Subject: automatic inspection and taping machine

Hello,

Several of our customers still test and pack a small surface-mount part by hand. We want to build and sell an automatic inspection and taping machine for them, 60 a year.

The part is 20 x 6 x 3 mm, weighs up to 2 g, has two terminals underneath and arrives loose, in bulk. Every part has to lie the same way round in the tape, pass two electrical tests and carry a date code. The code has to be checked before the pocket is closed. Rejects go into a container that comes out without tools. We need at least 6,000 parts an hour.

The tape follows IEC 60286-3: 32 mm carrier, 12 mm pocket pitch, and heat-activated cover tape 25.5 mm wide. The track should also close to 24 mm carrier, for a later part. Empty carrier comes on reels 624 mm across and 44 mm wide. Full tape goes onto reels of 330 to 385 mm. All reels have a 13 mm bore.

The machine must pass an 800 mm doorway, stand in a bay 1,800 mm long and 1,800 mm high, weigh no more than 350 kg and roll to its place by hand. The operator stands, so the working surface should be 800 to 1,050 mm above the floor. There is a 230 V single-phase socket of 16 A, and air at 6 bar.

When someone presses stop or opens a door, the drives must stop and nothing hot may stay on the tape.

We are a welding and machining shop. Our stock square tube is 50.8 mm, and at this number we won't buy injection moulds or die-casting dies.

Regards

## Design

## What 6,000 parts an hour means

That is 0.6 s a part. I design for 0.5 s, or 7,200 an hour, to leave time for pauses. The feeder must then deliver 2 x 20 = 40 mm of parts a second.

In that time a part is picked, turned if needed, tested twice, and rejected or put into the tape. These jobs have to run side by side.

## Main choices

| Question | Chosen | Alternative | Why it loses |
|---|---|---|---|
| Carrying parts | Turret, eight nozzles on a 260 mm circle | One arm visiting every station | Six stops in 0.6 s leave 0.1 s each, travel included |
| | | Straight row of nozzles | It returns empty, so a second move shares the 0.5 s |
| Turning and dipping | One servo, two cams on one shaft | Servo to turn, air cylinder to dip | A late cylinder leaves nozzles down while the turret turns |
| Switching suction | Rotary valve under the turret | A solenoid valve at each nozzle | Needs a slip ring and a rotating air joint |
| Closing the tape | Two stamping blades | Heated wheels | The tape moves in steps, so a wheel rests hot on one spot |
| Full reel | Beyond the table's end | Below, beside the empty carrier | 624 + 385 = 1,009 mm; the frame has 798 mm inside |
| Table | 15 mm steel plate, 64 kg | 40 mm iron bed, 156 kg | 280 + 92 = 372 kg, over the limit |

## Frame and reels

The frame is welded from the 50.8 mm tube, with one rail of half that depth behind the recess. Between its rails is an opening 704 mm high, which takes the 624 mm reel and puts the table at 930 mm. The reel hangs in a recess at the front, in the plane of the track, so the carrier rises through the table without a twist.

## Indexer

One turn of the cam shaft is one cycle. The nozzles dip and rise between 10 and 200 degrees; the turret steps 45 degrees between 210 and 360. The two moves can't overlap.

- **Step:** 150 degrees take 0.208 s. Peak acceleration is 2π x 0.785 / 0.208² = 114 rad/s², or 15 m/s² at the nozzles. A 2 g part pulls sideways with 0.03 N.
- **Grip:** the 4.6 mm mouth at an estimated -40 kPa holds with 0.66 N. At a friction of 0.3 that resists 0.2 N.
- **Dip:** 8 mm in 0.104 s peaks at 4.6 m/s². This is below gravity, so the turret follows its cam by its own weight.
- **Drive:** the servo's 2.4 N m through 24:72 teeth gives 7.2 N m at the cam shaft.

A globoidal cam, whose rib runs between two of eight rollers, locks the turret in the dwell. Its bearings sit 1 mm off centre in covers that turn 25 degrees each way. This moves the cam by 0.42 mm and takes up the play. A ball spline carries the torque while the shaft slides.

The two lands that a loaded nozzle crosses in the valve are 1 mm wide and its port is 3 mm, so it keeps its suction from one slot to the next.

## Feeding and stations

A vibrating bowl lines the parts up. Its wiper stands 4.2 mm over the spiral: a flat part (3 mm) passes, while one on edge or two stacked (6 mm) are swept back. A linear track holds about 15 parts, over 7 s of supply. At its stop a sensor reads which end leads.

Stations follow clockwise: turner, first test, part check, second test, reject cup, tape. The eighth position is free. At the tests, the last 0.6 mm of the dip goes into the contacts and the nozzle's spring, which presses the part down with about 2.7 N. A raised part clears the nests by 3.4 mm.

The turner sets the pace. At its rated 300 rpm half a turn takes 0.1 s, plus starting and stopping, but the nozzles rest at the bottom for only 40/360 x 0.5 = 0.056 s. So the controller pauses the cam shaft for parts that need turning. If half of them do, with a pause of 0.1 s each, the mean cycle is 0.55 s, or about 6,500 an hour.

## Tape line

A wheel with 36 pins at 4 mm pitch advances the tape; 30 degrees is one pocket. After loading come the inkjet head (114 mm on), the camera (195 mm) and the blades (435 mm). I prefer ink to a laser, which would need a hood that stops its beam, and an extractor for the fumes.

Each blade is 36 mm long, so every spot is stamped three times. Its 0.6 mm land lies 12.05 mm off the middle, between the pocket's wall at 10.8 and the cover tape's edge at 12.75. A 10 mm cylinder gives 47 N, and the blade gets (47 x 85 - 55 x 20) / 55 = 53 N before seal friction, or 2.4 MPa.

The cylinders are single-acting. Without air, a spring lifts each blade 2.9 mm.

The take-up reel slips on felt under 27 N, which I estimate at 0.3 N m.

## Materials and processes

At 60 a year most pieces are cut from stock on general machines.

| Pieces | Material | Process, and what it asks |
|---|---|---|
| Frame | S235 tube | Sawn, welded; top rails tapped after welding |
| Table | S235 | Milled, ground, nickel plated; datum for the modules it carries |
| Doors, far panel | DC01 | Laser cut, folded; corners relieved |
| Indexer housing | Cast iron | Sand cast round one core; draft and radii, then bored |
| Index and lift cams | 31CrMoV9 | Milled, nitrided, polished |
| Cam shaft, follower hub | 42CrMo4 | Turned, milled; bearing seats ground |
| Turret disc, most of the tape unit | 6061 | Milled, anodised |
| Nozzles | 440C | Turned; shank hardened and ground |
| Valve | Acetal on 420 steel | Turned; the steel face ground |
| Bowl | 6061 | Turned, milled in one clamping, hard anodised; inner corners suit the cutter |
| Test nests, contacts | PEEK, phosphor bronze | Milled; strip formed and gilded |
| Tape rails, pin wheel | 420 | Milled or turned |
| Heater blocks, blades | Brass, 420 | Milled; laser cut and ground |
| Reject cup | PA12 | Powder printed, so no mould |

Bought parts include the motors, bearings, cam followers, ball spline, camera, print head, micrometers, fans, latches and switchgear.

## Order of assembly

1. Weld and coat the frame; fit feet and castors.
2. Fit air unit, supply spindle, switchgear and doors while the cabinet is open from above.
3. Build the indexer on the bench, shim its bearings, bolt it under the table, and lower the table onto the frame.
4. Build the tape unit on the bench and screw it on from below; add marker, camera and reel arms.
5. Fit stations and feeders, then control box and monitor.
6. Put the turret on last, over the set stations. Wire, pipe and thread the tape.

## Check against the brief

| Target | Verdict |
|---|---|
| 6,000 parts an hour | Missed if as many parts lie upside down as not: of the 7,200 handled without pauses, or about 6,500 with half the parts turned, half are then rejected. Otherwise to be tested. A sensor and air jet must throw upside-down parts back into the bowl, which then has to feed 2 x 40 = 80 mm a second; whether it can is still to be tried |
| Same way round, two tests, code checked | Stations provided; reliability to be tested. Both nests make the same check, of the part's voltage at 9 mA. Which two tests are wanted is still to be asked of the buyer, and the test board must then be laid out for them |
| Rejects out without tools | Met: the cup lifts over a 2 mm lip and draws out |
| 32 mm carrier, 12 mm pitch | Met: track 32.4 mm |
| 24 mm carrier | Track met, at 24.4 mm. Missed for the rest: cover guide, nests, turner chuck and feed groove must be exchanged, and the seal lines come to 16 mm apart. The exchange parts, with blade mounts to suit, wait until the buyer names the later part |
| Reels | Sizes met: 12.8 mm arbors; 624 and 385 mm reels fit. Missed for weight with 2 g parts: a full 385 mm reel holds about 5 kg of them, and the take-up spindle is laid out for 2 kg. It needs two bearings of its own, like the supply spindle, and must be worked out with its arm for the full reel |
| 800 mm doorway | Met: 697 mm, or 707 with the slides fully forward |
| Bay 1,800 x 1,800 mm | Met: 1,613 long with the largest reel, about 1,575 high, and 1,764 long with the end door tilted open. Its stay stops it at 15 degrees. At 20 its latch levers, whose ends then stand 707 mm up the door from its hinge, would reach about 23 mm past the bay; 707 x (sin 20° - sin 15°) = 59 mm less leaves 36 mm |
| 350 kg | Met by estimate: 280 kg with oil and reels, which leaves 70 kg for the hood and the other changes; to be weighed |
| Rolls by hand | To be tested: it stands on four castors once the feet are wound up. On an uneven floor two diagonally opposite ones can carry nearly everything: at the 350 kg limit about 350 / 2 = 175 kg each, and one of them more if the weight lies off the middle. Their load rating isn't fixed yet and must cover this |
| Surface 800 to 1,050 mm | Met: the table is at 930 mm; the tape runs above it, at 1,070 mm |
| 230 V, 16 A; air at 6 bar | Met: the mains wiring is laid out for 8 A; the cylinders are sized for 6 bar |
| Stop and doors | The drives lose their power and the blades lift; run-down time to be tested |
| Stock tube, no moulds or dies | No moulds or dies: met. Stock tube: met but for the rail behind the recess, which is 50.8 x 25.4 mm and must be bought in |

Weak spots that I pass on or still have to put right:

- The table is open. Turret and hot blades have no guard. The machine needs a fixed cover over the blades, which stay hot, and a hood with doors in the stop circuit; the run-down time decides whether these must lock. The cover has to be worked out round the blades' leads and the cover tape. The stop button and the other controls, now set back beside the turret, must move outside the hood, and all of it has to fit the doorway.
- Parts lying upside down are rejected, not turned over; the bowl's air jet has to keep them off the turret.
- No station takes a badly coded part back out of the tape. The controller lifts the blades and stops turret and tape when that pocket is 24 x 12 = 288 mm on. There it is still open, midway between the ring light and the cover tape's guide, so that the operator can open the hood and put the part in the reject cup. Whether the pocket may stay empty is a question to the buyer.
- The indexer's oil sits above the switchgear. Gutters and a drip tray catch leaks and need wiping out. The tray needs a drain hose to a bottle for all 0.62 litres, clear of the switchgear; the hose's fall past the cables and the bottle's place have to be worked out.
- The feeders' leaf springs are worked out for 106 and 108 Hz, against 100 pulls a second from 50 Hz mains. They need trimming on the bench.
- The printer's ink unit stands apart and needs its own floor space. With the end door open, only 36 mm of the bay's length are left, so the buyer has to say where the unit can stand.

The model below doesn't have these yet: the exchange parts for 24 mm carrier, the air jet and its sensor, a test board for the buyer's two tests, the castors' load rating, the take-up spindle's bearings, the cover over the blades, the hood with the controls outside it, and the drain hose with its bottle. All but the exchange parts hold up its release.

design.py (build123d, millimetres) builds the pieces and their assembly, and ends with product, the parts list, where each made piece names the folder of its shop programs. Its other words: bodies: what moves as one, the first standing still; joins: how the copies of a body hold; joints: a tree, each at 0 in the pose drawn; stops: copies that meet at the end of a range; couples: gears, screws, belts and cables; followers: pushed along until they touch; springs: their two ends; order: each copy with the way it comes from, and how far; show: about six seconds of the product at work; yearly: how many are made in a year; spec: the ratings, loads, sizes and flows of such a product; drives: what moves each axis; tools: tool points with their payload; harnesses: wires and cables with their ends, holds and runs, cut to length; fills: oil, gas, sand, potting or vacuum in a vessel, not drawn. Part 1 of 12:

FILE: design.py
"""Automatic inspection and taping machine: bowl feeder, eight-nozzle turret, test stations, marker, camera and heat-seal taper.

The operator stands at -x and the tape runs toward +y. Sizes come first, then the features, the pieces by module
(each with its material, places, screws and joins), the motions, the order of assembly, the assembly and the product.
"""

import math
from functools import cache
from typing import NamedTuple

from build123d import *


def mid(pair):
    return (pair[0] + pair[1]) / 2


def size(pair):
    return abs(pair[1] - pair[0])


def around(centre, width):
    return centre - width / 2, centre + width / 2


def onward(start, length):
    return tuple(sorted((start, start + length)))


def polar(radius, degrees, centre=(0, 0)):
    return centre[0] + radius * math.cos(math.radians(degrees)), centre[1] + radius * math.sin(math.radians(degrees))


def circle_of(count, radius, start=0, centre=(0, 0)):
    return [polar(radius, start + 360 * k / count, centre) for k in range(count)]


def square_of(pitch, centre=(0, 0)):
    return [(u, v) for u in around(centre[0], pitch) for v in around(centre[1], pitch)]


def point(axis, across, along):
    """A point from its place across an axis (X: y, z; Y: x, z; Z: x, y) and along it."""
    u, v = across
    return {"X": (along, u, v), "Y": (u, along, v), "Z": (u, v, along)}[axis]


class Span(NamedTuple):
    """The room that a prismatic piece takes in its module."""
    x: tuple
    y: tuple
    z: tuple

    @property
    def origin(self):
        return Pos(mid(self.x), mid(self.y), self.z[0])


class Round(NamedTuple):
    """The room that a round piece takes in its module."""
    axis: str
    at: tuple
    d: float
    ends: tuple

    @property
    def origin(self):
        return Pos(*point(self.axis, self.at, self.ends[0]))


UP, DOWN, FRONT, REAR, NEAR, FAR = (0, 0, 1), (0, 0, -1), (-1, 0, 0), (1, 0, 0), (0, -1, 0), (0, 1, 0)
SIDES = (-1, 1)
BEARING_FIT, PIN_FIT, TIGHT = 0.01, 0.02, 0.025  # interference of a ball bearing's seat (k5, N7); of dowels; of roller bearings, studs and keys
FLAT = 0.5  # depth of the flat on which a set screw bears
SENSOR_GAP, SENSOR_LENGTH, SENSOR_PITCH = 0.5, 25, 0.5  # from an inductive sensor, which reaches 1.5, to its steel target; its barrel, M5 x 0.5
SHOULDER_END = 9.5  # the M5 end of a shoulder screw 6, ISO 7379
LEAD_IN = (1, 30)  # the rim of a seat or bore slopes out so far, at this angle from its axis

# Materials and finishes
STEEL, SHEET_STEEL, SHAFT_STEEL, CAM_STEEL = "mild steel S235", "steel DC01", "steel C45", "alloy steel 42CrMo4"
NITRIDING_STEEL = "nitriding steel 31CrMoV9"
ALUMINIUM, STAINLESS, HARD_STAINLESS, BRONZE = "aluminium 6061-T6", "stainless steel 304", "stainless steel 420", "phosphor bronze"
FRAME_PAINT, PANEL_PAINT, ANODISED, BRIGHT, BLACK = "#9a9c9e paint", "#a9a9a7 paint", "aluminium", "steel", "black plastic"
THIN, SHEET, STRIP, THICK = 1.21, 1.52, 1.9, 3.04  # stock sheet
PAN_RELIEF = 2.6  # at the corners of a folded pan, in thicknesses

# Screws, by thread size
CAP, BUTTON, GRUB = "Cap screw", "Button screw", "Set screw"
STANDARD = {CAP: "ISO4762", BUTTON: "ISO7380", GRUB: "ISO4026"}
PITCH = {2: 0.4, 2.5: 0.45, 3: 0.5, 4: 0.7, 5: 0.8, 6: 1, 8: 1.25, 10: 1.5, 12: 1.75, 18: 2.5}
CLEARANCE = {2: 2.4, 2.5: 2.9, 3: 3.4, 4: 4.5, 5: 5.5, 6: 6.6, 8: 9}
CAP_HEAD = {2: (3.8, 1.5), 2.5: (4.5, 2), 3: (5.5, 2.5), 4: (7, 3), 5: (8.5, 4), 6: (10, 5), 8: (13, 6)}  # across, key
BUTTON_HEAD = {3: (5.7, 2), 4: (7.6, 2.5), 5: (9.5, 3)}

# Coil springs: wire, active coils, free length
COILS = {"Valve spring": (1.8, 3.5, 33), "Nozzle spring": (0.7, 5, 18), "Trim spring": (1.2, 3.5, 18), "Seal spring": (1.2, 16, 35), "Drag spring": (1, 6, 36),
         "Clutch spring": (1.4, 3, 17), "Marker spring": (1.2, 14, 43)}

# Frame and table
DEPTH, LENGTH, TABLE_Z, TABLE_R = 600, 900, 930, 10
TABLE_CHAMFER = 0.5  # along its sides, above and below
TABLE = Span(around(0, DEPTH), around(0, LENGTH), (915, TABLE_Z))
TUBE, TUBE_WALL, TUBE_R = 50.8, 3, 1.5
INNER_X, INNER_Y = DEPTH / 2 - TUBE, LENGTH / 2 - TUBE
POST_X, POST_Y = INNER_X + TUBE / 2, INNER_Y + TUBE / 2
LOW_RAIL, HIGH_RAIL = onward(109, TUBE), onward(TABLE.z[0], -TUBE)
OPENING = (LOW_RAIL[1], HIGH_RAIL[0])
CORNERS = [(1, -1, 0), (1, 1, 90), (-1, 1, 180), (-1, -1, 270)]  # side in x, side in y, turn
RECESS_X = -170
RECESS_WALL = Span(onward(RECESS_X, SHEET), (-INNER_Y, INNER_Y), (OPENING[0], TABLE.z[0]))
RECESS_RAIL = Span(onward(RECESS_WALL.x[1], TUBE / 2), RECESS_WALL.y, HIGH_RAIL)
RECESS_CHEEK = Span((-INNER_X, RECESS_WALL.x[1]), onward(INNER_Y, SHEET), OPENING)
FLOOR = Span((-INNER_X, INNER_X), (TUBE / 2, INNER_Y), onward(OPENING[0], -THICK))
CORNER_PLATE, CORNER_Z = 183, onward(LOW_RAIL[0], -19.05)
EYE_BOLTS = [(x, y) for x in (-85, 230) for y in around(0, 750)]  # M10
FOOT_D, FOOT_THREAD, FOOT_NUT = 122, 18, (27, 15.8)
CASTOR_AT, CASTOR_WHEEL, CASTOR_TRAIL, CASTOR_AXLE_Z = (161, 311), (52, 36), 22, 27

# Doors and panels; each has a frame of its own, with x along it and y inward from its outer face
END_FACE, REAR_FACE, FAR_FACE = Pos(0, -LENGTH / 2), Pos(DEPTH / 2, 0) * Rot(0, 0, 90), Pos(0, LENGTH / 2) * Rot(0, 0, 180)
DOOR_GAP, DOOR_RETURN, DOOR_PIVOT, DOOR_TILT = 2, 20, (7, 173), 15  # tilted further, the end door's latch levers would leave the bay
DOOR_Z = (OPENING[0] + DOOR_GAP, OPENING[1] - DOOR_GAP)
DOORS = {"end door": (END_FACE, INNER_X, 133), "rear door": (REAR_FACE, INNER_Y, 283)}  # frame, half opening, latches
LATCH, LATCH_CUTOUT, LATCH_Z, LATCH_SPINDLE = (110, 30), (105, 24), 813, -42
TONGUE_Y = onward(DOOR_RETURN + THICK, 3)
STAY_PINS = {1: (42, 500), -1: (42, 420)}  # in a door's right and left post, so that two stays pass each other in a corner
STAYS = [("end door", 1), ("rear door", 1), ("rear door", -1)]  # the reel's recess leaves no room for a fourth
FAN, FAN_DEPTH, FAN_BORE, FAN_SCREWS, FAN_X, FAN_Z = 120, 38, 108, 105, (-50, 149), 713
SPARE_HOLES = [(-195, 839), (-195, 777)]
INTERLOCK, INTERLOCK_SCREWS, INTERLOCK_Y = (36, 13, 13), 22, (12.5, 28.5)  # the door's magnet and the frame's switch

# Air unit in the far panel
AIR_POCKET = Span((-40, 212), (350, LENGTH / 2 - SHEET), (195, 447))
AIR_PLATE = Span(AIR_POCKET.x, onward(AIR_POCKET.y[0], -THICK), AIR_POCKET.z)
AIR_PORT, AIR_PITCH = (101, 380, 353), 50  # the regulator's middle; to the lubricator
AIR_OUTLET, MAINS_INLET, MARKER_OUTLET, AIR_SPARE = (-4, 339), (-5, 261), (166, 339), (150, 367)
AIR_BODY, DRY_PORTS = 40, [(-AIR_PITCH / 2, z) for z in around(0, 11)]  # in the back of the branch block, ahead of the lubricator
EXHAUST_AT, EXHAUST_THREAD = (173, 268), (9.73, 0.907, 6)  # the ejector blows out through the plate, by a port G1/8: diameter, pitch, depth

# The parts that are taped, and the level at which the stations hold them
PART = (20, 6, 3)
WORK_Z = 1070
SEAT_Z = WORK_Z - PART[2]

# Turret, about its own axis
TURRET_AT = (-72, -100)
TURRET = Pos(*TURRET_AT)
NOZZLES, NOZZLE_R, LIFT, OVERTRAVEL = 8, 130, 8, 3
NOZZLE_PRESS, NOZZLE_MOUTH, ORIFICE = 0.6, 4.6, 0.5  # the last of the dip goes into the nozzle's spring and the test contacts; suction opening and throttle
STEP, TIP_Z = 360 / NOZZLES, WORK_Z + LIFT - NOZZLE_PRESS
DISC = Round("Z", (0, 0), 280, (1112, 1122))
HUB_D, HUB_FLANGE_Z, HUB_TOP, HUB_SPIGOT, PORT_R = 82, 1131, 1139, 30, 22
HUB_BORE, HUB_KEYWAY, HUB_SCREW_R = 15, (5.01, 9.8), 35.5
HUB_DOWEL, PORT_SEAT = polar(HUB_SCREW_R, 1.5 * STEP), (6, 0.78)  # the seat squeezes an O-ring of 1 mm cord by a fifth
VALVE_ROTOR = Round("Z", (0, 0), HUB_D, (1093, DISC.ends[0]))
VALVE_PLATE = Round("Z", (0, 0), 52, (1084, 1104))
VALVE_SLOTS = {0: (-108, 96), -135: (-151, -119), 180: (174, 198)}  # feed: slot, for holding, rejecting and loading
VALVE_SPRING_Z, VALVE_THRUST = (1062, 1082), (35, 4)  # the spring round the shaft, and its thrust bearing's diameter and height
VALVE_SEAT = onward(VALVE_SPRING_Z[0], -1)
VALVE_CLIP, VALVE_WELL = onward(VALVE_SEAT[0], -1.2), (32, 1050)  # the column's room for them: diameter and floor
COLUMN = Round("Z", (0, 0), 58, (TABLE.z[0], 1094))
COLUMN_FLANGE, COLUMN_SPIGOT, COLUMN_FLOOR, VACUUM_PORT_Z, PORT_FACE = 84, 46, 1072, 945, 28.5
BUSHING_Z, BUSHING_D, NOZZLE_D, GUIDE_PIN_X, FITTING = (1107, 1131), 15, 7.97, -14, 18
NOZZLE_SPRING_Z = (1095, BUSHING_Z[0])

# Lift-and-turn indexer under the table
HOUSING = Span((-62, 146), (-62, 62), (776, TABLE.z[0]))
OIL_ROOM = Span((-52, HOUSING.x[1]), (-50, 50), (790, 900))
DRIP_TRAY = Span((124, 186), around(0, 160), onward(HOUSING.z[0], -14))
GUTTER = Span((56, HOUSING.x[1] + 4), around(0, 13), (778, 805))
GUTTER_STEP, GUTTER_GROOVE, GUTTER_SCREWS = (95, 798), (10, 5), [(x, 784) for x in (102, 116)]  # its underside over the cam arm; width and depth
HOUSING_DRAFT, HOUSING_PANEL, HOUSING_DOWEL = 1.5, ((-46, 28), (796, 893)), (106, 48)
BOTTOM_BORE, COVER_BORE, COVER_SCREW_R, COVER_TURN, HOUSING_DOWEL_BORE = 92, 56, 34, 25, 5.985
CAM_AT, CAM_SHAFT_D, ECCENTRIC, CAM_KEYWAY = (80, 845), 20, 1, (6.01, 2.8)  # keyway: width, and depth in the hub
CAM_SEAT_D, SLIP, SHIM = 22, 0.02, 0.46  # under the index cam; what the shaft is less where hubs and bearings slide on; a shim pack as drawn
CAM_SHAFT = Round("Y", CAM_AT, CAM_SHAFT_D, (-88, 136))
COVER_AT = (CAM_AT[0], CAM_AT[1] + ECCENTRIC)
INDEX_ANGLES, FALL_ANGLES, RISE_ANGLES = (210, 360), (10, 85), (125, 200)  # degrees of the cam shaft
STAR_FLATS, ROLLER_D, ROLLER_ENDS, ROLLER_STUD, CAM_PLAY = 62, 16, (0.6, 11.6), (8, 10), (0.1, 0.3)  # play in dwell, until the covers are set (they take up 0.16), and in mid step
RIB_TIP, RIB_ROOT, CAM_HALF, CAM_HUB, CAM_HUB_D = 33.5, 44.5, 31, 36, 31  # tip and root from the turret's axis
HUB_BEARING, CAM_BEARING, HUB_BEARING_Z = (40, 68, 19), (20, 42, 15), (791, 899)
SPLINE = Round("Z", (0, 0), 20, (768, 1168))
THRUST_PAD, PAD_FLOOR = Round("Z", (0, 0), SPLINE.d, around(SPLINE.ends[0], 10)), SPLINE.ends[0] - 0.8  # its upper half holds the bearing on the shaft's end
PAD_BORE = 16 - BEARING_FIT  # bearing 688
GREASE_ANGLE, GREASE_WAY, GREASE_RING = -110, (15.5, 4), 0.3  # the nipple on the column; radius and diameter of the way down from it; the ring's sheet
SPLINE_NUT = Round("Z", (0, 0), 32, (849, HUB_BEARING_Z[1]))
SPLINE_KEY, SPLINE_KEYWAY = Span(around(0, 4), onward(2.5 - SPLINE_NUT.d / 2, -4), around(mid(SPLINE_NUT.ends), 25)), (4.01, 2.2)
ROCKER_AT, ROCKER_SHAFT_D, ROCKER_FLAT, ROCKER_CHEEKS = (40, 751), 12, 5, (-29, 52)
LIFT_ROLLER, LIFT_ARM_Y = (0, THRUST_PAD.ends[0] - ROLLER_D / 2), (-16, -6)
LIFT_CAM_R, LIFT_CAM_Y, CAM_ARM_Y = 56, (76, 88), (65, 75)
CAM_ROLLER = (CAM_AT[0], CAM_AT[1] - LIFT_CAM_R - ROLLER_D / 2)
ROCKER_SWING = 2 * math.degrees(math.atan(LIFT / 2 / ROCKER_AT[0]))
SERVO_AT, SERVO_FACE, DRIVE_BELT_Y = (CAM_AT[0] + 155, CAM_AT[1]), 90, (105, 120)
SERVO_PULLEY, CAM_PULLEY = (24, 37.06), (72, 113.45)  # teeth and outside diameter, HTD 5M
SERVO_BRACKET = Span(around(SERVO_AT[0], 100), onward(SERVO_FACE, 12), (795, TABLE.z[0]))
BELT_GUARD = Span((14, 258), (96, 142), (779, TABLE.z[0]))
BELT_TRAVEL, ENCODER_FACE = 2.5, -106  # motors slide this far each way to tension their belts
BOTTOM_RING, COVER_RING, TUBE_RING = (7, 88.8, 2), (-6, 53.6, 1.5), (-27, 4.22, 1)  # O-rings: station on the piece, inside, cord
TUBE_LEAD_IN = 0.5  # at the column's three ways, for the tubes' O-rings

# Stations, each about its nozzle with x outward
TURNER_ANGLE, TEST_ANGLES, CHECK_ANGLE, REJECT_ANGLE = 45, (0, -90), -45, -135
POCKET, SEAT = (PART[0] + 1, PART[1] + 1), (PART[0] + 0.4, PART[1] + 0.4)  # in the tape; in the turner and the nests
CORNER_RELIEF = 3.4  # in the corners of a seat
TEST_FOOT = Span((-10, 50), around(0, 54), onward(TABLE_Z, 10))
TEST_POST = Span((22, 38), around(0, 36), (TEST_FOOT.z[1], 1007))
TEST_SLIDE = Span((-20, TEST_POST.x[0]), around(0, 32), (978, 1028))
CONTACT_BLOCK = Span(around(0, 40), around(0, 16), (TEST_SLIDE.z[1], 1060))
NEST = Span(around(0, 44), around(0, 46), (CONTACT_BLOCK.z[1], WORK_Z + 1))
CONTACT, CONTACT_TAIL = (8, 0.3), (7, 3)  # width and thickness; the solder tail's length and height
CONTACT_TRAVEL, CONTACT_PRELOAD = 0.3, 4  # the part presses the finger down; free, it stands so many degrees higher
CONTACT_CLAMP = Span(around(0, 28), onward(CONTACT_BLOCK.y[1] + CONTACT[1], 5), (1036, 1052))
TURNER_BAR = Span((-28, 272), around(0, 44), (982, 990))
TURNER_BLOCK = Span((-24, 20), around(0, 40), (TURNER_BAR.z[1], 1050))
TURNER_COVER = Span((30, TURNER_BAR.x[1] + 3), around(0, size(TURNER_BAR.y) + 2 * THIN), (TURNER_BAR.z[0], 1072))
TURNER_SIDE = Span((TURNER_COVER.x[0], TURNER_BAR.x[1]), onward(TURNER_COVER.y[0], THIN), (TURNER_COVER.z[0], TURNER_COVER.z[1] - 12))
TURNER_LEGS, TURNER_MOTOR_X, TURNER_MOTOR_Z, TURNER_BELT_Z = (40, 190), 240, 1016, (996, 1002)
TURNER_CABLE_X, TURNER_FLAG = 160, (12.5, TURNER_BELT_Z[0] + 11.5)  # reach and height of the pulley's screw head, by which the turner homes
TURNER_PULLEY = (30, 18.59)  # teeth and outside diameter, 2 mm pitch
CHUCK = Round("Z", (0, 0), 46, (TURNER_BLOCK.z[1] + 2, WORK_Z + 1))
CHECK_AT, CHECK_TOP = polar(NOZZLE_R, CHECK_ANGLE, TURRET_AT), 1050

# Feeders
BOWL_AT = (47, 338)
BOWL = Pos(*BOWL_AT)
LEAF, TRACK_LEAF = (20, THIN, 54), (18, 0.91, 54)  # they tune the bowl (3.2 kg) to 106 Hz and the track (1.06 kg) to 108, over the magnets' 100
LEAF_TILT, LEAF_ROOM, LEAF_SCREWS, LEAF_HOLE, SPRING_BLOCK = 15, 58, 40, 5.2, Span(around(0, 24), (-18, 10), (0, 18))
LEAF_FREE = (LEAF_ROOM - 2 * SPRING_BLOCK.z[1] - LEAF[1] * math.sin(math.radians(LEAF_TILT))) / math.cos(math.radians(LEAF_TILT))  # between the blocks' edges
MAGNET, MAGNET_GAP, MAGNET_SCREWS, MAGNET_LEAD, LEAD_HOLE = (44, 36, 45), 0.6, around(0, 30), (0, -34), 10
ARMATURE = Span(around(0, MAGNET[0]), around(0, 22), (0, LEAF_ROOM - MAGNET[2] - MAGNET_GAP - SHIM))
BOWL_BASE = Round("Z", (0, 0), 190, (951, 971))
BOWL_PLATE = Round("Z", (0, 0), 156, onward(BOWL_BASE.ends[1] + LEAF_ROOM, 12))
SHROUD_D, BOWL_FEET, BOWL_FLOOR, BOWL_TOP, BOWL_RIM_D, BOWL_RAMP = 168, circle_of(3, 60), 1048, 1097, 185, 76
BOWL_D, BOWL_WAIST, BOWL_MOUTH, BOWL_BRIM = 220, 182, 168, (SEAT_Z - 2, BOWL_TOP - 5)
BOWL_CONE, BOWL_CROWN, BOWL_CORNER = (30, 120), BOWL_FLOOR + 8, 9.525 / 2  # the floor's cone at its top and foot; a cutter's radius
SPIRAL, SPIRAL_ANGLES, LANDING_END = (71, 80), (100, 360), 64  # the track's inner and outer radius
SCALLOP, SCALLOP_LEDGE = (285, 310), 5  # here a part that lies crosswise or second in line falls back
BOWL_LIP = SEAT_Z + 0.5  # the outlet's floor: parts step down into the track, however the rubber mounts settle
WIPER_ANGLES, WIPER_GAP = (245, 275), PART[2] + 1.2
FEED_X, FEED_GROOVE = TURRET_AT[0], PART[1] + 0.4
OUTLET_X, OUTLET_ANGLES, OUTLET_WIDTH = FEED_X - BOWL_AT[0], (4, 180), FEED_GROOVE + 1
OUTLET_AT, OUTLET_R = (mid((OUTLET_X, BOWL_RAMP)), 0), size((OUTLET_X, BOWL_RAMP)) / 2  # the half circle from the spiral's top out to the track
FENCE_START, FENCE_TOP, FUNNEL_R = 11, BOWL_LIP + PART[2], 6.35 / 2  # the landing's inner wall, which steers the parts out into the groove
FUNNEL = (polar(SPIRAL[0] + FUNNEL_R, FENCE_START), polar(OUTLET_R, 15, OUTLET_AT))  # the cut that tapers its nose
BLUNTING_WIDTH = 10  # the groove leaves through the wall at a slant, and two cuts take the wall's and the rim's feather edges back to 1.5 thick
BLUNTING = [(OUTLET_R - 6, (42, 59), FENCE_TOP), (OUTLET_R + 4.5, (58, 61), BOWL_BRIM[1])]  # radius and angles about the groove's middle, and floor
FEEDER_FOOT = Span((-100, -20), (85, 255), (TABLE_Z, 948))
FEEDER_MASS = Span((-85, -37), (95, 245), (FEEDER_FOOT.z[1], 985))
FEEDER_BAR = Span(FEEDER_MASS.x, FEEDER_MASS.y, onward(FEEDER_MASS.z[1] + LEAF_ROOM, 12))
FEED_STOP = TURRET_AT[1] + NOZZLE_R - PART[0] / 2
FEED_SENSOR_AT, POLARITY_AT = (FEED_X, FEED_STOP + 5), (FEED_X, FEED_STOP + PART[0] - 3)
FEED_MOUTH = (OUTLET_WIDTH + 1.2, 16)  # width and length of the groove's flared entry
FEED_TRACK = Span(around(FEED_X, 15), (FEED_STOP - 8, BOWL_AT[1] - 1), (FEEDER_BAR.z[1], WORK_Z + 0.3))
FEED_COVER = Span(FEED_TRACK.x, (FEED_STOP + PART[0] + 2, FEED_TRACK.y[1] - PART[0] - 4), onward(FEED_TRACK.z[1], SHEET))
FEED_CONTROLLER = Span((117, 222), (404, 440), (TABLE_Z, 988))
FEED_SOCKETS, FEED_SOCKET_Y = [(158, 946), (158, 973)], onward(FEED_CONTROLLER.y[0], -3)  # for the magnets, on its back

# Carrier tape, IEC 60286-3
TAPE_X = TURRET_AT[0] - NOZZLE_R
TAPE_WIDTH, TAPE_THICK, TRACK_PLAY, POCKET_PITCH, POCKET_DEPTH = 32, 0.3, 0.4, 12, PART[2] + 0.6
COVER_WIDTH = 25.5
HOLE_D, HOLE_PITCH, HOLE_X = 1.5, 4, TAPE_X + TAPE_WIDTH / 2 - 1.75
TAPE_RISE_Y, TAPE_BEND, DANCER_BEND = -212, 60, 40
ENTRY_AT = (TAPE_RISE_Y + TAPE_BEND, WORK_Z - TAPE_BEND)  # the middle of the bend onto the track
TRACK_SLOT, TRACK_MOUTH = 0.75, (0.7, 15)  # the slot passes carrier 0.6 thick; rise and angle of its bevelled entry


def beside_tape(side, inner, outer):
    """From inner to outer off the tape's middle, at its rear (1) or front (-1)."""
    return tuple(sorted((TAPE_X + side * inner, TAPE_X + side * outer)))


# Tape unit
SHIFT, NARROWING = 3, 8  # the lower knob centres the track; the upper one closes it to take 24 mm tape
UNIT_BASE = Span((-305, -170), (-120, 442), onward(TABLE_Z, 10))
UNIT_GRIP = 7  # of the table, over the sunk heads of the screws that hold the base from below
DECK = Span(UNIT_BASE.x, UNIT_BASE.y, (968, 981))
FRONT_BAR = Span(onward(DECK.x[0], 12), DECK.y, (UNIT_BASE.z[1], DECK.z[0] - 0.5))
REAR_BAR = Span(onward(DECK.x[1], -12), DECK.y, FRONT_BAR.z)
GUIDE_Y, SLIDE_ROD_Z = (-70, 392), DECK.z[0] - 11
SLIDE_BLOCK_X = around(mid(DECK.x), 72)  # two on each rod, with the unit's centre of mass between them
KNOB_Y, KNOB_Z, HAND_SCREW, HAND_PITCH = 160, (953, 1002), 8, 1
SHIFT_NUT = Span((-265, -245), around(KNOB_Y, 28), (943, DECK.z[0]))
TRACK_Y, WALL, WALL_TOP = (-135, 510), (22, 32), 1062
REAR_WALL = Span(beside_tape(1, *WALL), TRACK_Y, (DECK.z[1], WALL_TOP))
FRONT_WALL = Span(beside_tape(-1, *WALL), TRACK_Y, (DECK.z[1] + 10, WALL_TOP))
RAIL, RAIL_TOP, HOLD_DOWN, RAIL_SCREWS = (POCKET[0] / 2 + 0.7, 30), WORK_Z - TAPE_THICK + TRACK_SLOT, 0.91, (26, 6, 122)  # screws: off the middle, count, pitch
FRONT_PLATE = Span(FRONT_BAR.x, (144, DECK.y[1]), (DECK.z[1], 1070.5))
DRIVE_COVER_EDGE = -257
WIDTH_RAIL_X, WIDTH_BLOCK_X, WIDTH_STOP_Y = (-290, -195), (-272, -237), 215
PINS, PIN_Y, TAPE_BELT_X, TAPE_PULLEY = 36, 425, (-286.25, -276.75), (18, 28.6)  # XL pulley: teeth, outside diameter
PIN_WHEEL_D, PIN_WHEEL_BORE, PIN_RIM = PINS * HOLE_PITCH / math.pi - TAPE_THICK, 10, around(0, 4)
PIN_D, PIN_SHANK = HOLE_D - 0.05, (2, 3)
PIN_SEAT = 8.007  # k5, in the bearing behind the pulley
HOME_HOLES = (PINS * HOLE_PITCH // POCKET_PITCH, 15, 4.5)  # in the pin wheel, one for each pocket: count, radius, diameter
PIN_AT, TAPE_MOTOR_AT = (PIN_Y, WORK_Z - TAPE_THICK - PIN_WHEEL_D / 2), (PIN_Y - 95, 1011)
TAPE_SENSOR_AT = (PIN_Y, PIN_AT[1] - HOME_HOLES[1])
TAPE_MOTOR_PLATE, MOTOR_FEET = Span((-272, -262), around(TAPE_MOTOR_AT[0], 58), (DECK.z[1], 1043)), (91, 8, 77)  # over its feet, their height, their screws
PIN_BRACKET = Span((-265, -256), around(PIN_Y, 30), (DECK.z[1], 1060))
ENTRY_CHEEK = Span(FRONT_WALL.x, (-200, TRACK_Y[0]), (FRONT_WALL.z[0], 1060))
ENTRY_SHOE = Span((FRONT_WALL.x[1], TAPE_X + 10), (TAPE_RISE_Y, TRACK_Y[0] - 1), (1024, WORK_Z - POCKET_DEPTH - 0.1))
EXIT_BLOCK = Span(onward(REAR_WALL.x[1], 10), (492, TRACK_Y[1]), (1030, 1092))
EXIT_ROD = Round("X", (mid(EXIT_BLOCK.y), 1081), 10, (-248, EXIT_BLOCK.x[1]))
PRESS_ROLLER = Round("X", (440, WORK_Z + 13), 26, (-206.8, -191.2))
PRESS_ARM_X = (-191, -183)
REJECT_AT = polar(NOZZLE_R, REJECT_ANGLE, TURRET_AT)
REJECT_CUP = Span(around(REJECT_AT[0], 26), onward(REJECT_AT[1] + 26, -100), (985, 1065))
REJECT_HOLDER_Z, REJECT_BRIM, REJECT_CATCH = (1046, 1058), 3, 2

# Sealer; across the tape, sizes count from its middle
SEAL_PIVOT, SEAL_HEAD, SEAL_TAIL, SEAL_TILT, SEAL_TRIM = (390, 1083), 55, 85, 3, 1
BLADE, HEATER_BLOCK, INSULATOR, SEAL_ARM = onward(13, -STRIP), (13, 25), (25, 30), (30, 42)
BLADE_LAND, BLADE_BEVEL = 0.6, 3  # the width of the seal, and the height of the ground flanks
SEAL_BRACKET_END, TRIM_SPRING, TRIM_BORE, TRIM_HEAD = 84, (57, 68), 8.01, (11.5, 3)
SEAL_SPRING = Round("Z", (37.2, -20), 7, (1050, 1077.85))  # ahead of the pivot
CYLINDER = Span((WALL[1], 45), around(0, 24), (1024, WALL_TOP))
SEAL_STROKE = SEAL_TAIL * math.tan(math.radians(SEAL_TILT))  # the blade meets the tape before half of the cylinder's stroke
SEAL_ANVIL, SEAL_BUSH = Span(around(0, size(SEAL_ARM)), (SEAL_TAIL - 15, SEAL_TAIL + 9), onward(-6, THIN)), (6, 8)
SEAL_PLAY = 0.12  # of the arm along its pivot
MICROMETER_STEM, MICROMETER_REACH, MICROMETER_PITCH = (12, 8), 13, 0.5
COVER_GUIDE_AT, COVER_GUIDE_END, COVER_LANE = (248, 1098), -260, COVER_WIDTH + 0.2
COVER_NOSE = (22, WORK_Z + 9.5 - COVER_GUIDE_AT[1])
GUIDE_SPRING = onward(COVER_GUIDE_END + MICROMETER_REACH + TRIM_HEAD[1], size(TRIM_SPRING))
GUIDE_BOSS, GUIDE_TRIM, GUIDE_PIN = 14, 1, Round("X", (6.5, -6), 3, (-229, -205))  # the holder's reach over the rail; travel each way
GUIDE_PIN_BORE = GUIDE_PIN.d + 0.1

# Inkjet marker on its stage
MARKER_Y, STAGE_TRAVEL = 14, {"marker x": (-7, 3), "marker y": (-5, 5)}
STAGE_BASE = Span((-333, -240), around(MARKER_Y, 60), (DECK.z[1], 1000))
STAGE_SADDLE = Span((-323, -243), STAGE_BASE.y, (STAGE_BASE.z[1], 1018))
STAGE_TOP = Span((-320, -246), STAGE_BASE.y, (STAGE_SADDLE.z[1], 1035))
MARKER_FOOT = Span((-305, -238), around(MARKER_Y, 56), (STAGE_TOP.z[1], 1047))
MARKER_RIB = Span((-299, -248), around(MARKER_Y, 12), (MARKER_FOOT.z[1], 1299))
MARKER_PLATE = Span((MARKER_RIB.x[1], MARKER_FOOT.x[1]), around(MARKER_Y, 56), (MARKER_FOOT.z[1], 1346))
MARKER_HEAD = Span((-227, -193), around(MARKER_Y, 34), (1085, 1344))
MARKER_CLAMP = Span((MARKER_PLATE.x[1], -187), (MARKER_Y - 28, MARKER_Y + 38), (1243, MARKER_HEAD.z[1]))
MARKER_CAP = Span((MARKER_PLATE.x[0], -185), MARKER_CLAMP.y, onward(MARKER_PLATE.z[1], 11))
MARKER_CLAMP_R, MARKER_STRAP, MARKER_TRIM_AT, UMBILICAL_TOP = 3, around(1305, 42), (-215, MARKER_Y + 27), 1525
MARKER_PLAY, MARKER_TRIM = 0.4, (-4.5, 1.5)  # of the head in its pocket, which the set screws take up; the clamp's travel in height
MARKER_POCKET = (around(mid(MARKER_HEAD.x), size(MARKER_HEAD.x) + MARKER_PLAY), (MARKER_HEAD.y[0] - MARKER_PLAY, MARKER_HEAD.y[1]))
MARKER_RELIEFS, MARKER_RELIEF_D = square_of(26, [mid(side) for side in MARKER_POCKET]), 10  # the milled corners clear the head's edges
MARKER_GUIDES = [(y, z) for y in around(MARKER_Y, 42) for z in around(mid(MARKER_CLAMP.z), 76)]  # shoulder screws that run in slots of the plate
MARKER_SHOULDER, MARKER_FIT, MARKER_END_PLAY = 5, 0.05, 0.15  # their length, and their play across the slots and under the heads
MARKER_LEDGE = Span((MARKER_PLATE.x[1], -205), MARKER_CLAMP.y, onward(MARKER_CLAMP.z[0] + MARKER_TRIM[0] - 0.5, -11))
MARKER_SPRING, MARKER_WELL = Round("Z", MARKER_TRIM_AT, 9.4, onward(MARKER_LEDGE.z[1] - 3, 30)), 10

# Camera
CAMERA_AT = (TAPE_X - 2, 95)
CAMERA_FOOT = Span((-162, -133), around(CAMERA_AT[1], 54), (TABLE_Z, 947))
CAMERA_POST = Span((-143, -133), around(CAMERA_AT[1], 24), (CAMERA_FOOT.z[1], 1040))
CAMERA_BAR = Span((-149, CAMERA_POST.x[0]), around(CAMERA_AT[1], 30), (953, 1223))
CAMERA = Span(around(CAMERA_AT[0], 29), around(CAMERA_AT[1], 29), (1168, 1220))
CAMERA_ARM = Span((CAMERA.x[1], CAMERA_BAR.x[0]), CAMERA_BAR.y, (1186, CAMERA_BAR.z[1]))
RING_LIGHT = Round("Z", CAMERA_AT, 74, (1108, 1128))
LIGHT_ARM = Span((CAMERA_AT[0] + 26, CAMERA_BAR.x[0]), CAMERA_BAR.y, onward(RING_LIGHT.ends[1], 10))

# Reels; places are (y, z)
ARBOR, REEL_BORE, REEL_X = 12.8, 13, (-221.5, -180)
COVER_REEL = Round("X", (385, 1310), 210, (-238, -187))  # the pack of cover tape lies against the rear flange, over the middle of the track
COVER_ARM_X, COVER_ARM_FOOT, DRAG_HUB_X, DRAG_SPRING_X = onward(REAR_WALL.x[1], 10), (240, 1035), (-290, COVER_REEL.ends[0]), (-316, -290)
ROLLER_PLATE = Span(REAR_WALL.x, (268, 328), (1116, 1192))
COVER_ARM_LEAN, COVER_ROLLERS, ROLLER_LENGTH = 62, ((285, 1178), (283, 1131)), 70
TAKE_UP_AT, TAKE_UP_D, TAKE_UP_CORE = (935, 1000), 385, 66
SUPPLY_AT, SUPPLY_D, SUPPLY_PACK, SUPPLY_WIDTH = (70, 513), 624, 590, 44
GEARHEAD, GEARHEAD_SCREWS, GEARHEAD_OFFSET, REEL_LEAD, MOTOR_SOCKET, SOCKET_D = 60, 49.5, 10, 45, 26, 8.02
SOCKET_SCREW, KEY_HOLES = 6, (5, 8)  # a spindle's set screw, from the motor's face; the ways to it through take-up arm and supply housing
TAKE_UP_ARM = Span(COVER_ARM_X, (445, TAKE_UP_AT[0] - GEARHEAD_OFFSET + 38), (DECK.z[1], 1021))
MOTOR_BOX = Span((TAKE_UP_ARM.x[0], -61), onward(TAKE_UP_ARM.y[1], -76), (961, 1041))
REEL_POST = Span(onward(RECESS_WALL.x[1], 6.35), around(SUPPLY_AT[0], 120), OPENING)
SUPPLY_HOUSING = Span(onward(REEL_POST.x[1], 40), around(SUPPLY_AT[0] - GEARHEAD_OFFSET, 86), around(SUPPLY_AT[1], 86))
SUPPLY_BEARINGS, CLUTCH_WASHER, CLUTCH_SPRING = (0, 20), 2.5, 10  # from the housing's front; thickness; fitted length
DANCERS = {"supply dancer": ((-316, 830), 0), "take-up dancer": ((590, 1003), 26)}  # pivot, and lean as it rests
DANCER_SWING, DANCER_PIN_R, DANCER_SENSOR_R, DANCER_THICK = 40, 7.5, 17, 8
DANCER_LAG, DANCER_PLAY, DANCER_PAD = 20, 0.2, 7.94  # the sensor stands so far behind the lever at rest, which uncovers it at half swing
DANCER_REACH = 9.35  # of both sensors, which leaves 0.3 to the supply lever and 0.85 to the take-up lever
SUPPLY_LEVER, TAKE_UP_LEVER, DANCER_ROLLER = 110, 51, (30, 90)
DANCER_BOSS, DANCER_FLANGE = (14, SHOULDER_END + 0.5), 2.5  # the supply lever's eye is deeper than the thread of the roller's screw; the roller's rims

# Control box, monitor and signal tower; places on the box's face are (y, z)
BOX = Span((53, 202 - SHEET), (-LENGTH / 2, -215), (TABLE_Z, 1292 - SHEET))
BOX_LIP, BOX_MIDDLE = 16, mid(BOX.y)
SCREEN_AT, SCREEN, SCREEN_CUTOUT = (BOX_MIDDLE, 1201), (164, 126), (152, 114)
THERMOSTATS, THERMOSTAT, THERMOSTAT_CUTOUT = [(y, 1083) for y in around(BOX_MIDDLE, 124)], (48, 48), (45, 45)
BUTTON_Z, BUTTON_HOLE, SWITCH_DEPTH, SWITCH_PITCH = 1012, 22.5, 42, 6.5
STOP_AT, ISOLATOR_AT, BUTTONS = (-405, BUTTON_Z), (BOX_MIDDLE, BUTTON_Z), [(-286, BUTTON_Z), (-250, BUTTON_Z)]
MONITOR_AT, MONITOR_POST, MONITOR_WALL, MONITOR_SHELF = (199, 57), 38.1, 2, (1172, 1275)
POST_BORE = MONITOR_POST + 0.3  # takes the tube as it comes
MONITOR, MONITOR_TILT, MONITOR_EDGE, MONITOR_HINGE = (26, 352, 284), 12.2, (121, 1297), (185, 1323)  # lower front edge and hinge: (x, z)
TOWER_AT, TOWER_D, TOWER_Z = (239, 325), 57, (1180, 1276, 1375, 1475)
BOX_HOLE, BOX_HOLE_D = (mid(BOX.x), BOX_MIDDLE), 32  # for its cables

# Switchgear on a panel that faces the rear door; places on it are (y, z)
GEAR_FACE = Pos(20, 0) * Rot(0, 0, 90)
GEAR_PANEL, GEAR_SHEET = Span(around(0, 620), (0, 60), (OPENING[0], 710)), 2.28
GEAR_RAILS, GEAR_DUCTS, GEAR_RUN, DRIVES_Z = (505, 660), (410, 595), 570, 290
BRACE_FOOT, BRACE_SCREWS = Span((-38, 4), (0, GEAR_SHEET), (676, 702)), (-28, -6)  # a brace on each side of the panel, and its screws there in x
BRACE_TAB, BRACE_BOLT = Span((-159.5, -135), (0, 22), (845, OPENING[1])), (-152, 13)  # its upper end, under the recess rail
DUCT, DUCT_SLOT, DUCT_PITCH = (30, 50), 12, 30
CABLE_RAIL = Span(around(0, GEAR_RUN), (-12, 24), onward(GEAR_PANEL.z[1], 26))
TIE_PITCH, TIE_Z = 10.4, CABLE_RAIL.z[1] - 7
RAIL_UNITS = {  # width, height, depth, places, pitch of the terminals
    "Circuit breaker": (36, 82, 72, [(y, GEAR_RAILS[0]) for y in (255, 218, 181)], 18),
    "Contactor": (45, 78, 86, [(135, GEAR_RAILS[0])], 11),
    "Safety relay": (35, 100, 112, [(92, GEAR_RAILS[0])], 5.5),
    "Load relay": (22.5, 98, 100, [(y, GEAR_RAILS[0]) for y in (58, 34, 10, -14)], 11),  # two heaters, two reel motors
    "Power supply": (63, 100, 114, [(-59, GEAR_RAILS[0])], 15),
    "Fuse block": (18.6, 72, 60, [(-100, GEAR_RAILS[0])], 6.2),
    "Controller": (175, 90, 75, [(-197, GEAR_RAILS[0])], 8),
    "Terminal strip": (183, 48, 44, [(y, GEAR_RAILS[1]) for y in (188, -188)], 5.2),
    "Signal strip": (183, 48, 44, [(0, GEAR_RAILS[1])], 3.5),
}
PANEL_UNITS = {
    "Mains filter": (50, 90, 40, [(255, DRIVES_Z)]),
    "Servo drive": (65, 150, 170, [(-118, DRIVES_Z)]),
    "Stepper driver": (34, 104, 76, [(y, DRIVES_Z) for y in (105, 180)]),
    "Vision computer": (70, 150, 190, [(-245, DRIVES_Z)]),
}
MANIFOLD = Span((20, 120), onward(AIR_PLATE.y[0], -20), (225, 285))
VALVES_X = [mid(MANIFOLD.x) + 17 * (k - 1.5) for k in range(4)]
EJECTOR = Span((130, 190), onward(AIR_PLATE.y[0], -18), (230, 280))
MANIFOLD_PORTS, EJECTOR_PORTS = [*VALVES_X, 30, 108], (142, 153, 164)  # the valves, vacuum in, dry air in for the blow-off; dry air in, two for vacuum
BOARD, BOARD_SCREWS, BOARD_SPACER, BOARD_GROMMET = (100, 80, 1.6), [(x, y) for x in around(0, 90) for y in around(0, 70)], 10, (0, 195)

# Cable ways
GROMMET_D, GROMMET_X = 25, -130
GROMMETS = {"tape motor": (GROMMET_X, 300), "seal hoses": (GROMMET_X, 340), "take-up": (GROMMET_X, 380), "camera": (GROMMET_X, 40),
            "turner": polar(NOZZLE_R + TURNER_CABLE_X, TURNER_ANGLE, TURRET_AT), "testers": (105, -175), "feeders": (185, 372),
            "heaters": (GROMMET_X, 235), "vacuum": (GROMMET_X, -190)}
TIE_MOUNT, CORD_D, PAIR_D, TABLE_EARTH = (20, 6), 7.1, 4, (205, 270)


# ======================================================================================================================
# Features
# ======================================================================================================================

CUT = Mode.SUBTRACT


def about(origin):
    """Features are dimensioned in the module; this brings them round the piece's own origin."""
    return Locations(origin.inverse())


def sketch_plane(axis, along):
    return {"X": Plane.YZ.offset(along), "Y": Plane.XZ.offset(-along), "Z": Plane.XY.offset(along)}[axis]


def facing(at, way, x_way=None):
    """The place of a piece whose own z points that way."""
    return Plane(origin=at, x_dir=x_way, z_dir=way).location


def outline(corners):
    """A sketch through corners (u, v), or (u, v, radius) where they are rounded."""
    spots, turns = [Vector(c[0], c[1]) for c in corners], []
    for k, (corner, here) in enumerate(zip(corners, spots)):
        if len(corner) < 3 or not corner[2]:
            turns.append([here])
            continue
        back, on = (spots[k - 1] - here).normalized(), (spots[(k + 1) % len(spots)] - here).normalized()
        radius, half = corner[2], math.acos(back.dot(on)) / 2
        leg, crown = radius / math.tan(half), radius / math.sin(half) - radius
        turns.append([here + back * leg, here + (back + on).normalized() * crown, here + on * leg])
    edges = []
    for turn, following in zip(turns, turns[1:] + turns[:1]):
        if len(turn) == 3:
            edges.append(Edge.make_three_point_arc(*turn))
        if (following[0] - turn[-1]).length > 1e-6:
            edges.append(Edge.make_line(turn[-1], following[0]))
    return Face(Wire(edges))


def rectangle(u, v, radius=0):
    return [(u[0], v[0], radius), (u[1], v[0], radius), (u[1], v[1], radius), (u[0], v[1], radius)]


def polygon_of(sides, flats, centre=(0, 0), start=0):
    return circle_of(sides, flats / 2 / math.cos(math.pi / sides), start, centre)


def disc(at, d):
    return Face(Wire.make_circle(d / 2, Plane(origin=(*at, 0))))


def link(a, a_radius, b, b_radius):
    """A sketch of two circles and their outer tangents: a lever, a slot, the inside of a belt."""
    way = math.degrees(math.atan2(b[1] - a[1], b[0] - a[0]))
    swing = math.degrees(math.acos((a_radius - b_radius) / math.dist(a, b)))
    first = [polar(a_radius, way + turn, a) for turn in (swing, 180, -swing)]
    second = [polar(b_radius, way + turn, b) for turn in (-swing, 0, swing)]
    return Face(Wire([Edge.make_three_point_arc(*first), Edge.make_line(first[2], second[0]),
                      Edge.make_three_point_arc(*second), Edge.make_line(second[2], first[0])]))


def arc_slot(centre, radius, angles, width):
    """A sketch of a curved slot with round ends, from the smaller angle to the larger."""
    low, high = angles
    outer = [polar(radius + width / 2, a, centre) for a in (low, mid(angles), high)]
    inner = [polar(radius - width / 2, a, centre) for a in (high, mid(angles), low)]
    tips = [polar(width / 2, a + turn, polar(radius, a, centre)) for a, turn in ((high, 90), (low, -90))]
    arcs = (outer, (outer[2], tips[0], inner[0]), inner, (inner[2], tips[1], outer[0]))
    return Face(Wire([Edge.make_three_point_arc(*arc) for arc in arcs]))


def folded(corners, thickness):
    """The section of bent sheet: the metal lies left of the line through corners; inside radius one thickness, or a corner's own."""
    spots = [Vector(c[0], c[1]) for c in corners]
    ways = [(b - a).normalized() for a, b in zip(spots, spots[1:])]
    face, back = [], []
    for corner, here, before, after in zip(corners, spots, ways[:1] + ways, ways + ways[-1:]):
        inside, turn = corner[2] if len(corner) > 2 else thickness, before.cross(after).Z
        radii = (0, 0) if abs(turn) < 1e-9 else (inside + thickness, inside) if turn > 0 else (inside, inside + thickness)
        other = here + Vector(-before.Y - after.Y, before.X + after.X) * (thickness / (1 + before.dot(after)))
        face.append((here.X, here.Y, radii[0]))
        back.append((other.X, other.Y, radii[1]))
    return outline(face + back[::-1])


def profile(axis, sketch, ends, mode=Mode.ADD):
    """Extrudes a sketch (a face, faces, or corners) between two stations of an axis."""
    faces = [sketch] if isinstance(sketch, Face) else sketch if isinstance(sketch[0], Face) else [outline(sketch)]
    plane = sketch_plane(axis, min(ends))
    add([extrude(plane * face, size(ends), dir=point(axis, (0, 0), 1), mode=Mode.PRIVATE) for face in faces], mode=mode)


def pad(x, y, z, radius=0, axis="Z", mode=Mode.ADD):
    """A block; radius rounds its edges along the axis."""
    u, v, ends = {"X": (y, z, x), "Y": (x, z, y), "Z": (x, y, z)}[axis]
    profile(axis, rectangle(u, v, radius), ends, mode)


def pocket(x, y, z, radius=0, axis="Z"):
    pad(x, y, z, radius, axis, CUT)


def boss(axis, at, d, ends, mode=Mode.ADD):
    """A cylinder at one place, or at each of a list."""
    profile(axis, [disc(centre, d) for centre in (at if isinstance(at, list) else [at])], ends, mode)


def bore(axis, at, d, ends):
    boss(axis, at, d, ends, CUT)


def turned(axis, at, section, mode=Mode.ADD):
    """Revolves a half section of (diameter, station), or (diameter, station, corner radius), about an axis."""
    origin, way = point(axis, at, 0), Vector(point(axis, (0, 0), 1))
    radial = Vector(point(axis, (1, 0), 0))
    half = Plane(origin, radial, radial.cross(way)) * outline([(c[0] / 2, *c[1:]) for c in section])
    add(revolve(half, Axis(origin, way), mode=Mode.PRIVATE), mode=mode)


def stepped(start, *steps, hole=0, edge=0):
    """The half section of a shaft that runs from start through steps of (diameter, to); edge chamfers its two ends."""
    section, here = [], start
    for d, to in steps:
        section, here = section + [(d, here), (d, to)], to
    if edge:
        lead, first, last = math.copysign(edge, here - start), steps[0][0], steps[-1][0]
        section = [(first - 2 * edge, start), (first, start + lead), *section[1:-1], (last, here - lead), (last - 2 * edge, here)]
    return [(hole, start), *section, (hole, here)]


def lead_depth(flare=LEAD_IN[0]):
    return flare / math.tan(math.radians(LEAD_IN[1]))


def lead_in(axis, at, d, mouth, inward, flare=LEAD_IN[0]):
    """The cone at the mouth of a bore, which runs on up (1) or down (-1) the axis."""
    end = mouth + inward * lead_depth(flare)
    turned(axis, at, [(0, mouth), (d + 2 * flare, mouth), (d, end), (0, end)], CUT)


def pan(x, z, depth, thickness):
    """A sheet with four returns: its outer face lies at y = depth[0], and the returns run to y = depth[1]."""
    relief, (face, rim) = PAN_RELIEF * thickness, depth
    way = 1 if rim > face else -1
    profile("Z", folded([(x[0], rim), (x[0], face), (x[1], face), (x[1], rim)][::way], thickness), (z[0] + relief, z[1] - relief))
    profile("X", folded([(rim, z[1]), (face, z[1]), (face, z[0]), (rim, z[0])][::way], thickness), (x[0] + relief, x[1] - relief))


def ribbon(sections):
    """A solid through four-cornered sections, ruled between four splines: a cam's rib, a bowl's ramp."""
    count = list(range(len(sections)))
    rails = [Edge.make_spline([Vector(s[k]) for s in sections], parameters=count) for k in range(4)]
    faces = [Face.make_surface_from_curves(a, b) for a, b in zip(rails, rails[1:] + rails[:1])]
    faces += [Face.make_surface_from_curves(Edge.make_line(s[0], s[1]), Edge.make_line(s[3], s[2])) for s in (sections[0], sections[-1])]
    return Solid(Shell(faces))


# ======================================================================================================================
# The list of pieces, their screws and their joins
# ======================================================================================================================

PIECES, AT, BODY, SCREWS, JOINS = {}, {}, {}, [], []

class Screw(NamedTuple):
    copy: str
    kind: str
    d: float
    length: float
    grip: float
    place: Location
    through: list
    into: str
    way_out: list
    slot: list


def listed(name, entry, at, body):
    """Enters copies of a piece, and gives their names."""
    places, known = at if isinstance(at, list) else [at], AT.setdefault(name, [])
    names = [f"{name}-{len(known) + k + 1}" for k in range(len(places))]
    PIECES[name] = entry
    known.extend(places)
    BODY.update(zip(names, body if isinstance(body, list) else [body] * len(places)))
    return names


def made(name, material, finish, at, body="frame", **words):
    listed(name, {"folder": name.lower().replace(" ", "_").replace("-", "_"), "material": material, "finish": finish, **words}, at, body)
    return cache


def bought(name, sold_as, finish, at, body="frame", **words):
    listed(name, {"bought": sold_as, "finish": finish, **words}, at, body)
    return cache


def copies(*names):
    """All copies of each piece named; a copy's name stands for itself."""
    return [copy for name in names for copy in ([f"{name}-{k + 1}" for k in range(len(AT[name]))] if name in AT else [name])]


def piece_of(copy):
    return copy.rpartition("-")[0]


def place_of(copy):
    return AT[piece_of(copy)][int(copy.rpartition("-")[2]) - 1]


def nearest(name, spot):
    return min(copies(name), key=lambda copy: (place_of(copy).position - spot).length)


def join(first, second, how):
    """Joins each copy of the first piece to the nearest copy of the second."""
    JOINS.extend([copy, nearest(second, place_of(copy).position), how] for copy in copies(first))


def thread(male, d, start, end, pitch=None):
    return {"male": male, "d": d, "pitch": pitch or PITCH[d], "from": list(start), "to": list(end)}


def spot(frame, at):
    """A point of a module, in the machine."""
    return [round(v, 4) for v in (frame * Pos(*at)).position]


def heading(frame, way):
    """A direction of a module, in the machine."""
    return [round(v, 6) for v in (frame * Pos(*way)).position - frame.position]


def screws(kind, d, length, grip, through, into, way, points, frames=(Pos(),), way_out=(), slot=()):
    """A pattern of screws. They point along way, pass grip of the pieces in through, and enter the tapped piece at points.

    In a narrow place, way_out gives the moves by which each is led from its hole into the open.
    slot is how far the first piece can be shifted each way under the heads.
    """
    for frame in frames:
        for at in points:
            place = frame * facing(Vector(at) - Vector(way) * grip, -Vector(way))
            tapped = nearest(into, place.position)
            entry = {"bought": f"{STANDARD[kind]} M{d}x{length}", "finish": "blackened steel" if kind != BUTTON else "zinc steel"}
            copy, = listed(f"{kind} M{d}x{length}", entry, place, BODY[tapped])
            passed = [nearest(name, place.position) for name in through]
            SCREWS.append(Screw(copy, kind, d, length, grip, place, passed, tapped, [heading(frame, move) for move in way_out], slot and heading(frame, slot)))
            if "bought" in PIECES[piece_of(tapped)] and tapped.endswith("-1"):
                own, depth = place_of(tapped).inverse() * place, length if kind == GRUB else length + 1
                PIECES[piece_of(tapped)].setdefault("threads", []).append(thread(False, d, spot(own, (0, 0, -grip)), spot(own, (0, 0, -depth))))


def set_screws(d, length, into, onto, way, tips, frames=(Pos(),)):
    """Set screws in one piece, whose tips bear on another."""
    screws(GRUB, d, length, 0, [onto], into, way, [Vector(tip) - Vector(way) * length for tip in tips], frames)


def screw_holes(name):
    """The piece's share of the screw patterns: tapped holes, clearance holes, and counterbores where a head is sunk."""
    copy, tools = name + "-1", []
    for s in SCREWS:
        if s.into == copy:
            holes = [(s.d, -s.length - 1, 60)] if s.kind == GRUB else [(s.d, -s.length - 2 * PITCH[s.d], 1 - s.grip)]
        elif copy in s.through and s.kind != GRUB:
            holes = [(CLEARANCE[s.d], -s.grip - 1, 1)] + [(math.ceil(CAP_HEAD[s.d][0] + 0.5), 0, 40)] * (s.kind == CAP)
        else:
            continue
        own = place_of(copy).inverse() * s.place
        if s.slot and copy == s.through[0]:
            u, v, _ = heading(s.place.inverse(), s.slot)
            tools += [Solid.extrude(Plane(own).offset(low) * link((-u, -v), d / 2, (u, v), d / 2), heading(own, (0, 0, high - low))) for d, low, high in holes]
        else:
            tools += [Solid.make_cylinder(d / 2, high - low, Plane(own).offset(low)) for d, low, high in holes]
    add(tools, mode=CUT)


# ======================================================================================================================
# Standard parts
# ======================================================================================================================

@cache
def make_cap_screw(d, length):
    head, key = CAP_HEAD[d]
    with BuildPart() as part:
        turned("Z", (0, 0), stepped(-length, (d, 0), (head, d), edge=d / 10))
        profile("Z", polygon_of(6, key), (0.45 * d, d), CUT)
    return part.part


@cache
def make_button_screw(d, length):
    head, key = BUTTON_HEAD[d]
    with BuildPart() as part:
        turned("Z", (0, 0), [(0, -length), (d, -length), (d, 0), (head, 0), (head, 0.1 * d), (1.2 * d, 0.55 * d, 0.4 * d), (0, 0.55 * d)])
        profile("Z", polygon_of(6, key), (0.2 * d, d), CUT)
    return part.part
